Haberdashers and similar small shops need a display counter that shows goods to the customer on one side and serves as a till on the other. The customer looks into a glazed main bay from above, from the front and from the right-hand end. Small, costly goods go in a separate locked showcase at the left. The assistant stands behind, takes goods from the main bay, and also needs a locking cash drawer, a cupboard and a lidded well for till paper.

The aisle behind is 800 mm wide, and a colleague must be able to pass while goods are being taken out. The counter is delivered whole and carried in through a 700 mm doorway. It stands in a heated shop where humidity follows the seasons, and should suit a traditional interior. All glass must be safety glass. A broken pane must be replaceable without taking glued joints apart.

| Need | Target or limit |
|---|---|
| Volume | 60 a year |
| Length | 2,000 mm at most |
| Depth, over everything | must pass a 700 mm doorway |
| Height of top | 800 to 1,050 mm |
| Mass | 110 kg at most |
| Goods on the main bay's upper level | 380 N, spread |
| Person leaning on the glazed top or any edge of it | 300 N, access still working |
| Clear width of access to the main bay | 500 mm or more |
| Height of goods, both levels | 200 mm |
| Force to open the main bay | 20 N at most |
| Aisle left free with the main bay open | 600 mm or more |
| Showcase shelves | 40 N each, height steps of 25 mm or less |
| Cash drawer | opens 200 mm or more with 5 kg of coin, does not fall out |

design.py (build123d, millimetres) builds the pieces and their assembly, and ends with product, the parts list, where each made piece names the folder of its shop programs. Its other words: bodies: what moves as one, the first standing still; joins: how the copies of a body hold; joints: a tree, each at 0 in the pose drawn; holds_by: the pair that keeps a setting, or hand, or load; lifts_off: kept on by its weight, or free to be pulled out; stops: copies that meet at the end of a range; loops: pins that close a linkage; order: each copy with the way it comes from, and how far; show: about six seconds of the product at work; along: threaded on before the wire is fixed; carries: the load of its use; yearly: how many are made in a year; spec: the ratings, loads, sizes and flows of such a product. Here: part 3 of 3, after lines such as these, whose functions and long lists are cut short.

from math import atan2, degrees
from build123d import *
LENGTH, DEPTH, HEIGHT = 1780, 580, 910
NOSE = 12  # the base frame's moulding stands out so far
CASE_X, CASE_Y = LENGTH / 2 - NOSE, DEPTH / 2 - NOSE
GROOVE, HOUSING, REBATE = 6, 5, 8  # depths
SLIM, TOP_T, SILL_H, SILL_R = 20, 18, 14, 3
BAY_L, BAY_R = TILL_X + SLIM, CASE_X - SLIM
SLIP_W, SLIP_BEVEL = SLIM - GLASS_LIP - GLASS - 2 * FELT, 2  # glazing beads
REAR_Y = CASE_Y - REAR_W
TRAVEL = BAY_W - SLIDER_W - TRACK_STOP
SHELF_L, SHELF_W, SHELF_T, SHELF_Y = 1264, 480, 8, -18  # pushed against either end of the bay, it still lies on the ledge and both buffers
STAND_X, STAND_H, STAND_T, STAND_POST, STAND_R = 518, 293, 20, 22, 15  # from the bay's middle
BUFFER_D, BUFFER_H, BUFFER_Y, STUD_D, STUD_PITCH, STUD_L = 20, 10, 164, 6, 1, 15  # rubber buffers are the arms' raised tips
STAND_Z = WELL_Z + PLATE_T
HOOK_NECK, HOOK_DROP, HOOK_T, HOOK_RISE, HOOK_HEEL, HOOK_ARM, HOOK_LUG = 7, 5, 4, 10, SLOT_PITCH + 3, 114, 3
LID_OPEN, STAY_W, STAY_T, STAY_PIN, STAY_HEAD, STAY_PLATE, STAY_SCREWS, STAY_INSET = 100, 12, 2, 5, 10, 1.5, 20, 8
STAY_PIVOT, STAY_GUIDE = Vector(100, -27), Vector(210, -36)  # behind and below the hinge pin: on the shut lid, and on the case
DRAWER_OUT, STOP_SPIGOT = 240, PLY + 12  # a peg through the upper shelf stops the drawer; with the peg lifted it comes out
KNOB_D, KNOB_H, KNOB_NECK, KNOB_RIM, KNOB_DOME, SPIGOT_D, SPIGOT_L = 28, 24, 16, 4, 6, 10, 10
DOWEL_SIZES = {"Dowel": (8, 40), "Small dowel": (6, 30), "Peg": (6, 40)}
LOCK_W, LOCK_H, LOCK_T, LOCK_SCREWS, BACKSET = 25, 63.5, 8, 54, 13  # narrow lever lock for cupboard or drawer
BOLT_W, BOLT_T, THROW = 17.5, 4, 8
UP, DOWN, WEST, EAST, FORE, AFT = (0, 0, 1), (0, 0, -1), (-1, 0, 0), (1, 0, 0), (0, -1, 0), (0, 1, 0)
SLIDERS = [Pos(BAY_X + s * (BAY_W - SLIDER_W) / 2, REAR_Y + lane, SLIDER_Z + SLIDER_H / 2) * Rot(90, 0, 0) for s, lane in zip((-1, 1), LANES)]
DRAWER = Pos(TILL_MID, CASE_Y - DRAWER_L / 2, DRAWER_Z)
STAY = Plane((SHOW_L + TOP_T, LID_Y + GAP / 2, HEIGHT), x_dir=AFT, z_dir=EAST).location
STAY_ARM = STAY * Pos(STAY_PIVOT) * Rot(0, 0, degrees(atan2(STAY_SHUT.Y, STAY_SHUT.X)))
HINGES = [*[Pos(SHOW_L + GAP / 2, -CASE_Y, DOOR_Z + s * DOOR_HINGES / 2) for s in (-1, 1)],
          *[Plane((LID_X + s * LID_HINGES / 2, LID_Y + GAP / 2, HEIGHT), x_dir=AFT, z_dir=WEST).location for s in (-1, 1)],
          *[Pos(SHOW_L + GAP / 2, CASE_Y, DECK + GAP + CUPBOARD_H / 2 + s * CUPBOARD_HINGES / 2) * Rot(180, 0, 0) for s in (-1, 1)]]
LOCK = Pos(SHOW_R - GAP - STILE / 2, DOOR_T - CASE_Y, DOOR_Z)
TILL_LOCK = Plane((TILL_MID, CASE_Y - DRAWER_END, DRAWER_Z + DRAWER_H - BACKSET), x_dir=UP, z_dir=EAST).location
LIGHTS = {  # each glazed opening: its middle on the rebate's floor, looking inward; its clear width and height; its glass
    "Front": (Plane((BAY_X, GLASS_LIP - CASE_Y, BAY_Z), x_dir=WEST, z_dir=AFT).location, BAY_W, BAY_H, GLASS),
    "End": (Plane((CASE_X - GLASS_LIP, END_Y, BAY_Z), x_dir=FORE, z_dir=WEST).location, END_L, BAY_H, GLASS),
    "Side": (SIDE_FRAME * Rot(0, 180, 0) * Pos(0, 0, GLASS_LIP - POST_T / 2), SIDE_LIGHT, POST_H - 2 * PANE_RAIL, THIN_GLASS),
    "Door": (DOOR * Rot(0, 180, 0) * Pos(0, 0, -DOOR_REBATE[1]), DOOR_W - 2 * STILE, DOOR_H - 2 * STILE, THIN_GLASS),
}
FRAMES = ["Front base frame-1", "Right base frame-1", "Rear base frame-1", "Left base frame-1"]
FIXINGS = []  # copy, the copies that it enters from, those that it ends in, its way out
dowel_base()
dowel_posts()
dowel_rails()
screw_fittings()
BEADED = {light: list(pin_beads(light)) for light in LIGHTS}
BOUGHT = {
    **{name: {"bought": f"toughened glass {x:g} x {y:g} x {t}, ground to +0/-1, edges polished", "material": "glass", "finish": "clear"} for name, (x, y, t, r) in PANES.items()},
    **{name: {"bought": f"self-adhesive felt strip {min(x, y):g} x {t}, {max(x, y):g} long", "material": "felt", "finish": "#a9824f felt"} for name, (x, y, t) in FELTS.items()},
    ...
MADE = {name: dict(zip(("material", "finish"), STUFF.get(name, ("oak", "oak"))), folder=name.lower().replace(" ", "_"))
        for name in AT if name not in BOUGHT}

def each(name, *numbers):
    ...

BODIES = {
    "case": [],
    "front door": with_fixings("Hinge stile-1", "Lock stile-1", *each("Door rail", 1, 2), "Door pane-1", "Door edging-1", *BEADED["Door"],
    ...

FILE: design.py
GLUED = {  # besides the dowelled joints
    **{f"Leg bracket-{k + 1}": [f"Leg-{(k + 1) // 2 % 4 + 1}"] for k in range(8)},
    "Main floor-1": ["Long apron-1", "Long apron-2", "End apron-1", "Cross rail-1", "Bearer-1"],
    **{frame: FRAMES[1::2] for frame in FRAMES[0::2]},
    "Cross frame-1": [*FRAMES[0::2], "Cross rail-1"],
    "Left floor-1": [*FRAMES[0::2], FRAMES[3], "Cross frame-1"],
    "Long border-1": [FRAMES[0], *each("End border", 1, 2)], "Long border-2": [FRAMES[2], *each("End border", 1, 2)],
    "End border-1": [FRAMES[1]], "End border-2": ["Cross frame-1"],
    "End fillet-1": [FRAMES[1], "End sill-1"], "End fillet-2": ["Cross frame-1"],
    "Front sill-1": [FRAMES[0]], "End sill-1": [FRAMES[1]], "Bottom track-1": [FRAMES[2], *each("Track stop", 1, 2)],
    "Front top rail-1": ["Left top rail-1", "Right top rail-1", "Long felt-1"], "Top track-1": ["Left top rail-1", "Right top rail-1", "Long felt-2"],
    "Right top rail-1": ["Short felt-2", *each("Peg", 2, 4)], "Left top rail-1": ["Short felt-1", *each("Peg", 1, 3), "Divider-1"],
    "Track fascia-1": ["Top track-1", "Rear mullion-1", "Rear right post-1"],
    "Drawer rail-1": ["Till shelf-1"], "Lock rail-1": ["Till shelf-2"], "Drawer runner-1": ["Till shelf-1", "Drawer rail-1"], "Stay block-1": ["End panel-1"],
    "Side lipping-1": ["Top field-1"], "Rear lipping-1": ["Top field-1", "Rear head rail-1"],
    "Divider-1": ["Front mullion-1", "Rear mullion-1", "Cross frame-1", "Partition-1", *each("Till shelf", 1, 2)],
    "End panel-1": ["Mirror post-1", "Rear left post-1", FRAMES[3], "Top strip-1", "Partition-1", *each("Till shelf", 1, 2)],
    "Partition-1": [*each("Till shelf", 1, 2), "Head bead-1", "Top field-1"],
    "Front mullion-1": each("Door stop", 1, 2), "Rear mullion-1": ["Door stop-3"],
    "Front head rail-1": ["Top board-1"], "Rear head rail-1": ["Top field-1"],
    **{rail: ["Hinge post-1", "Mirror post-1"] for rail in each("Pane rail", 1, 2)},
    **{f"{kind}-{k}": [*each("Slider rail", 2 * k - 1, 2 * k), f"Slider panel-{k}"] for k in (1, 2) for kind in ("Pull stile", "Meeting stile")},
    **{upright: each("Door rail", 1, 2) for upright in ("Hinge stile-1", "Lock stile-1")},
    **{upright: [*each("Cupboard rail", 1, 2), "Cupboard panel-1"] for upright in ("Cupboard stile-1", "Knob stile-1")},
    **{f"Flush pull-{k}": [f"Pull stile-{k}"] for k in (1, 2)},
    **{end: [*each("Drawer side", 1, 2), "Drawer bottom-1"] for end in ("Drawer front-1", "Drawer back-1")},
    "Drawer bottom-1": [*each("Drawer side", 1, 2), *each("Drawer runner", 2, 3), "Coin tray-1"],
    "Knob-1": ["Drawer front-1"], "Knob-2": ["Knob stile-1"], "Escutcheon-1": ["Lock stile-1"], "Escutcheon-2": ["Drawer front-1"],
    **{f"Bracket felt-{k}": [f"Shelf bracket-{k}"] for k in range(1, 5)},
    **{f"{light} edging-1": [f"{light} pane-1"] for light in LIGHTS},
    "Shelf ledge-1": ["Ledge felt-1"],
}
RESTING = {
    "Top pane-1": [*each("Long felt", 1, 2), *each("Short felt", 1, 2)],
    "Stop peg-1": ["Till shelf-2"],
    "Main shelf-1": [*each("Buffer", 1, 2), "Ledge felt-1"],
    "Mirror-1": ["Left floor-1"],  # behind its beads
    "Small shelf-1": each("Bracket felt", 1, 2), "Small shelf-2": each("Bracket felt", 3, 4),
    # a bracket is hooked into any slot and kept there by weight
    **{f"Shelf bracket-{k + 1}": [f"Standard-{k % 2 + 1}"] for k in range(4)},
    "Key-1": ["Left floor-1"],
}
DOWELLED = [row for row in FIXINGS if row[0].rpartition("-")[0] in DOWEL_SIZES]
GLUE_JOINS = {*[(a, b) for a, others in GLUED.items() for b in others],
              *[(pin, wood) for pin, upper, lower, way in DOWELLED for wood in upper + lower],
              *[(a, b) for pin, upper, lower, way in DOWELLED for a in upper for b in lower]}

loose_dowels = list(DOWELLED)
OUT_OF_TOP, PAST_TRACK = (0, 0, 700), [(-14, -30, 0), (-30, 0, 0)]


def put(way, *names, travel=700):
    """The copies go in; then the dowels go into them that the next pieces close on."""
    steps = [{"put": list(names), "from": way, "travel": travel}]
    for pin, upper, lower, out in list(loose_dowels):
        for here, s in ((lower, 1), (upper, -1)):
            if here[-1] in names:
                loose_dowels.remove((pin, upper, lower, out))
                steps.append({"put": [pin], "from": [s * v for v in out], "travel": 40})
                break
    return steps


def screws(*fittings, brought=(), **how):
    """Each goes in along its axis; where it lies deep in the case, it is brought there first."""
    return [{"put": [copy], "path": [[40 * v for v in way], *brought], **how}
            for fitting in fittings for copy, upper, lower, way in FIXINGS if upper == [fitting]]


def group(name, way, *steps, travel=700):
    """Built aside, then brought in as one."""
    return [{"group": name, "steps": sum(steps, [])}, {"put": [f"@{name}"], "from": way, "travel": travel}]


def apron_with_brackets(apron, k, way):
    return group(f"apron {k}", way, put(UP, apron), put(DOWN, *each("Leg bracket", 2 * k - 1, 2 * k)))


def glaze(light, **way):
    """The pane is edged with felt and goes into its rebate."""
    steps = [*put(UP, f"{light} pane-1"), {"put": [f"{light} edging-1"], "in_place": "wound"}]
    return [{"group": f"{light} glass", "steps": steps}, {"put": [f"@{light} glass"], **way}]


def beads(copies, **way):
    return [step for copy in copies for step in ({"put": [copy], **way}, *screws(copy, brought=way["path"]))]


def swung(at, angle, *path):
    """Let down through the open top, and swung into place about an upright edge."""
    return {"turn": {"at": [*at, 0], "axis": UP, "angle": angle}, "path": [*path, OUT_OF_TOP]}


def hang(body, out, edge, numbers, *steps, carried=()):
    """The hinges go on the door and then on the case."""
    # the other leaf is swung out of the screwdriver's way each time
    fixed, moving, clear = each("Fixed leaf", *numbers), each("Moving leaf", *numbers), [100 * v for v in out]
    hinges = [put(edge, *leaves, travel=30) for leaves in zip(fixed, moving)]
    return [*group(body, out, *steps, *hinges, screws(*moving, aside=dict.fromkeys(fixed, clear))),
            *screws(*fixed, aside=dict.fromkeys([*BODIES[body], *carried], clear))]


ORDER = [
    *put(UP, "Leg-1"), *apron_with_brackets("Long apron-1", 1, EAST), *put(EAST, "Leg-2"),
    *apron_with_brackets("End apron-1", 2, AFT), *apron_with_brackets("End apron-2", 4, AFT),
    *put(AFT, "Cross rail-1", "Bearer-1"), *put(AFT, "Main floor-1"),
    *group("rear legs", AFT, put(UP, "Leg-4"), apron_with_brackets("Long apron-2", 3, EAST), put(EAST, "Leg-3")),
    *[step for name in (*FRAMES, "Cross frame-1", "Left floor-1") for step in put(UP, name)],
    *put(UP, *each("Long border", 1, 2)), *put(UP, *each("End border", 1, 2)),
    *group("left carcass", UP,
           put(UP, "Divider-1"), put(FORE, "Front mullion-1"), put(AFT, "Rear mullion-1"),
           put(EAST, "Shelf ledge-1"), put(UP, "Ledge felt-1", travel=20), put(WEST, *each("Door stop", 1, 2, 3)), put(WEST, "Partition-1"),
           put(WEST, *each("Till shelf", 1, 2)), put(WEST, "Drawer rail-1", "Lock rail-1", "Front head rail-1", "Rear head rail-1"),
           put(DOWN, "Catch-1", travel=30), screws("Catch-1"), put(UP, "Drawer runner-1", travel=20),
           group("left end", WEST, put(UP, "Hinge post-1"), put(AFT, *each("Pane rail", 1, 2)), put(AFT, "Mirror post-1"),
                 put(EAST, "End panel-1"), put(AFT, "Rear left post-1"), put(EAST, "Stay block-1"),
                 glaze("Side", path=[(100, 0, 0)]), beads(BEADED["Side"], path=[(100, 0, 0)]))),
    *put(UP, *each("Mirror bead", 1, 2)), *screws(*each("Mirror bead", 1, 2)), *put(UP, "Mirror-1"),
    *put(UP, *each("Standard", 1, 2)), *screws(*each("Standard", 1, 2)), *put(UP, "Head bead-1"),
    *put(UP, "Corner post-1", "Rear right post-1"), *put(UP, "Front sill-1", "Bottom track-1"), *put(UP, "End sill-1", *each("Track stop", 1, 2)),
    *put(UP, "End fillet-1"), {"put": ["End fillet-2"], "path": [(0, 0, 20), (50, 0, 0), OUT_OF_TOP]},  # past the ledge
    *[step for k, way in ((1, EAST), (2, WEST)) for step in group(
        f"sliding door {k}", UP, put(UP, f"Pull stile-{k}"), put(AFT, f"Flush pull-{k}"), put(way, *each("Slider rail", 2 * k - 1, 2 * k)),
        put(way, f"Slider panel-{k}"), put(way, f"Meeting stile-{k}"))],
    *put(UP, "Front top rail-1", "Top track-1"), *put(UP, "Left top rail-1", "Right top rail-1"), *put(AFT, "Track fascia-1"), *screws("Track fascia-1"),
    *group("wooden top", UP, put(UP, "Top field-1"), put(WEST, "Side lipping-1"), put(AFT, "Rear lipping-1"), put(FORE, "Top board-1"), put(AFT, "Top strip-1")),
    *glaze("Front", **swung((BAY_L - GROOVE, SLIM - SLIP_W - CASE_Y), 10, (8, 2, 0), (0, 20, 0))),
    *glaze("End", **swung((BAY_R + SLIP_W, REAR_Y + GROOVE), -25, *PAST_TRACK)),
    *beads(["Post bead-1"], path=[(20, 0, 0), (0, 40, 0), OUT_OF_TOP]), *beads(["Corner bead-1"], path=[(-30, 30, 0), OUT_OF_TOP]),
    *beads(["Post bead-2"], path=[(0, -40, 0), (-30, 0, 0), OUT_OF_TOP]), *beads(each("Front bead", 1, 2), path=[(0, 40, 0), OUT_OF_TOP]),
    *beads(each("End bead", 1, 2), **swung((BAY_R, REAR_Y), -25, *PAST_TRACK)),
    *group("stand", UP, put(UP, "Stand-1"), put(DOWN, "Foot plate-1"), put(DOWN, *each("Foot bolt", 1, 2)),
           *[put(UP, f"Buffer-{n}", f"Buffer stud-{n}") for n in (1, 2)]), *screws("Foot plate-1"),
    *put(DOWN, "Floor washer-1", travel=40), *put(DOWN, "Floor bolt-1", travel=40),
    {"put": ["Main shelf-1"], "turn": {"at": [0, SHELF_Y - SHELF_W / 2, STAND_Z + STAND_H + BUFFER_H], "axis": EAST, "angle": 25},
     "path": [(0, 10, 0), OUT_OF_TOP]},
    *put(UP, *each("Long felt", 1, 2)), *put(UP, *each("Short felt", 1, 2)), *put(UP, "Top pane-1"),
    *[{"put": [f"Shelf bracket-{k}"], "path": [[0, 0, HOOK_DROP + 0.5], [0, -200, 0]]} for k in range(1, 5)],
    *put(UP, *each("Bracket felt", 1, 2, 3, 4), travel=20),
    *[{"put": [shelf], "path": [[0, 0, 10], [0, -200, 0]]} for shelf in each("Small shelf", 1, 2)],
    *hang("front door", FORE, WEST, (1, 2), put(UP, "Hinge stile-1"), put(EAST, *each("Door rail", 1, 2)), put(EAST, "Lock stile-1"),
          glaze("Door", path=[(0, 100, 0)]), beads(BEADED["Door"], path=[(0, 100, 0)]),
          put(FORE, "Escutcheon-1"), put(AFT, "Lock case-1", "Lock bolt-1"), screws("Lock case-1"), carried=["Lock bolt-1"]),
    *hang("lid", UP, FORE, (3, 4), put(UP, "Lid-1"), put(DOWN, "Stay bracket-1", "Stay arm-1"), screws("Stay bracket-1"), carried=["Stay arm-1"]),
    *screws("Stay arm-1", brought=[(0, 0, -15), (0, 300, 0)]), *put(AFT, "Key-1"),
    *hang("cupboard door", AFT, WEST, (5, 6), put(UP, "Cupboard stile-1"), put(EAST, *each("Cupboard rail", 1, 2)), put(EAST, "Cupboard panel-1"),
          put(EAST, "Knob stile-1"), put(AFT, "Knob-2"), put(FORE, "Strike-1"), screws("Strike-1")),
    *group("drawer", AFT, put(UP, "Drawer front-1"), put(AFT, "Knob-1", "Escutcheon-2"), put(FORE, "Lock case-2", "Lock bolt-2"), screws("Lock case-2"),
           put(FORE, *each("Drawer side", 1, 2)), put(FORE, "Drawer bottom-1"), put(FORE, "Coin tray-1"), put(FORE, "Drawer back-1"),
           put(DOWN, *each("Drawer runner", 2, 3))),
    *put(UP, "Stop peg-1", travel=STOP_SPIGOT + 5),
]

product = {
    "name": "Oak and glass shop counter",
    "yearly": 60,
    "pieces": {**MADE, **BOUGHT},
    "bodies": BODIES,
    "joins": [*[[a, b, "glue"] for a, b in sorted(GLUE_JOINS)], *[[a, b, "rests"] for a, others in RESTING.items() for b in others]],
    "joints": [
        {"name": "door", "type": "hinge", "on": "case", "moves": "front door", "at": HINGES[0].position, "axis": DOWN, "range": [0, 180], "holds_by": "hand"},
        {"name": "bolt", "type": "slide", "on": "front door", "moves": "bolt", "at": (LOCK * Pos(BACKSET, LOCK_T / 2, 0)).position, "axis": EAST,
         "range": [0, THROW], "holds_by": ["Lock bolt-1", "Lock case-1"]},
        {"name": "left slide", "type": "slide", "on": "case", "moves": "left slider", "at": SLIDERS[0].position, "axis": EAST,
         "range": [0, TRAVEL], "lifts_off": True},
        {"name": "right slide", "type": "slide", "on": "case", "moves": "right slider", "at": SLIDERS[1].position, "axis": WEST,
         "range": [0, TRAVEL], "lifts_off": True},
        {"name": "lid", "type": "hinge", "on": "case", "moves": "lid", "at": HINGES[2].position, "axis": EAST, "range": [0, LID_OPEN], "holds_by": "hand"},
        {"name": "stay", "type": "hinge", "on": "lid", "moves": "stay", "at": STAY_ARM.position, "axis": EAST},
        {"name": "cupboard", "type": "hinge", "on": "case", "moves": "cupboard door", "at": HINGES[4].position, "axis": UP,
         "range": [0, 180], "holds_by": "hand"},  # it swings freely, and the magnetic catch holds it shut
        {"name": "drawer", "type": "slide", "on": "case", "moves": "drawer", "at": DRAWER.position, "axis": AFT, "range": [0, DRAWER_OUT]},
        {"name": "till bolt", "type": "slide", "on": "drawer", "moves": "till bolt", "at": (TILL_LOCK * Pos(BACKSET, LOCK_T / 2, 0)).position, "axis": UP,
         "range": [0, THROW], "holds_by": ["Lock bolt-2", "Lock case-2"]},
    ],
    "loops": [{"between": ["stay", "case"], "type": "slot", "at": (STAY * Pos(STAY_GUIDE)).position, "axis": EAST, "along": Plane(STAY_ARM).x_dir}],
    "stops": [
        {"joint": "door", "at": 0, "between": ["Lock stile-1", "Door stop-1"]},
        {"joint": "door", "at": 180, "between": ["Hinge stile-1", "Hinge post-1"]},
        {"joint": "left slide", "at": 0, "between": ["Pull stile-1", "Rear mullion-1"]},
        {"joint": "left slide", "at": TRAVEL, "between": ["Meeting stile-1", "Track stop-1"]},
        {"joint": "right slide", "at": 0, "between": ["Pull stile-2", "Rear right post-1"]},
        {"joint": "right slide", "at": TRAVEL, "between": ["Meeting stile-2", "Track stop-2"]},
        {"joint": "lid", "at": 0, "between": ["Lid-1", "Rear head rail-1"]},
        {"joint": "lid", "at": LID_OPEN, "between": ["Stay arm-1", "Stay screw-1"]},
        {"joint": "cupboard", "at": 0, "between": ["Strike-1", "Catch-1"]},
        {"joint": "cupboard", "at": 180, "between": ["Cupboard stile-1", "Rear left post-1"]},
        {"joint": "drawer", "at": 0, "between": ["Drawer back-1", "Partition-1"]},
        {"joint": "drawer", "at": DRAWER_OUT, "between": ["Drawer back-1", "Stop peg-1"]},
    ],
    "order": ORDER,
    "show": [
        {"move": {"door": 100, "left slide": TRAVEL}, "seconds": 1.5},
        {"move": {"lid": LID_OPEN, "drawer": DRAWER_OUT, "cupboard": 70}, "seconds": 1.2},
        {"move": {"lid": 0, "drawer": 0, "cupboard": 0, "left slide": 0}, "seconds": 1.3},
        {"move": {"door": 0, "right slide": TRAVEL}, "seconds": 1.2},
        {"move": {"bolt": THROW, "till bolt": THROW, "right slide": 0}, "seconds": 1},
    ],
    "carries": [{"on": ["Main shelf-1"], "newtons": 380}, {"on": ["Small shelf-1"], "newtons": 40}, {"on": ["Small shelf-2"], "newtons": 40},
                {"on": ["Top pane-1"], "newtons": 300}, {"on": ["Top track-1"], "newtons": 300}],
    "spec": {"size": [LENGTH, DEPTH - NOSE + KNOB_H, HEIGHT]},  # over the knobs
}
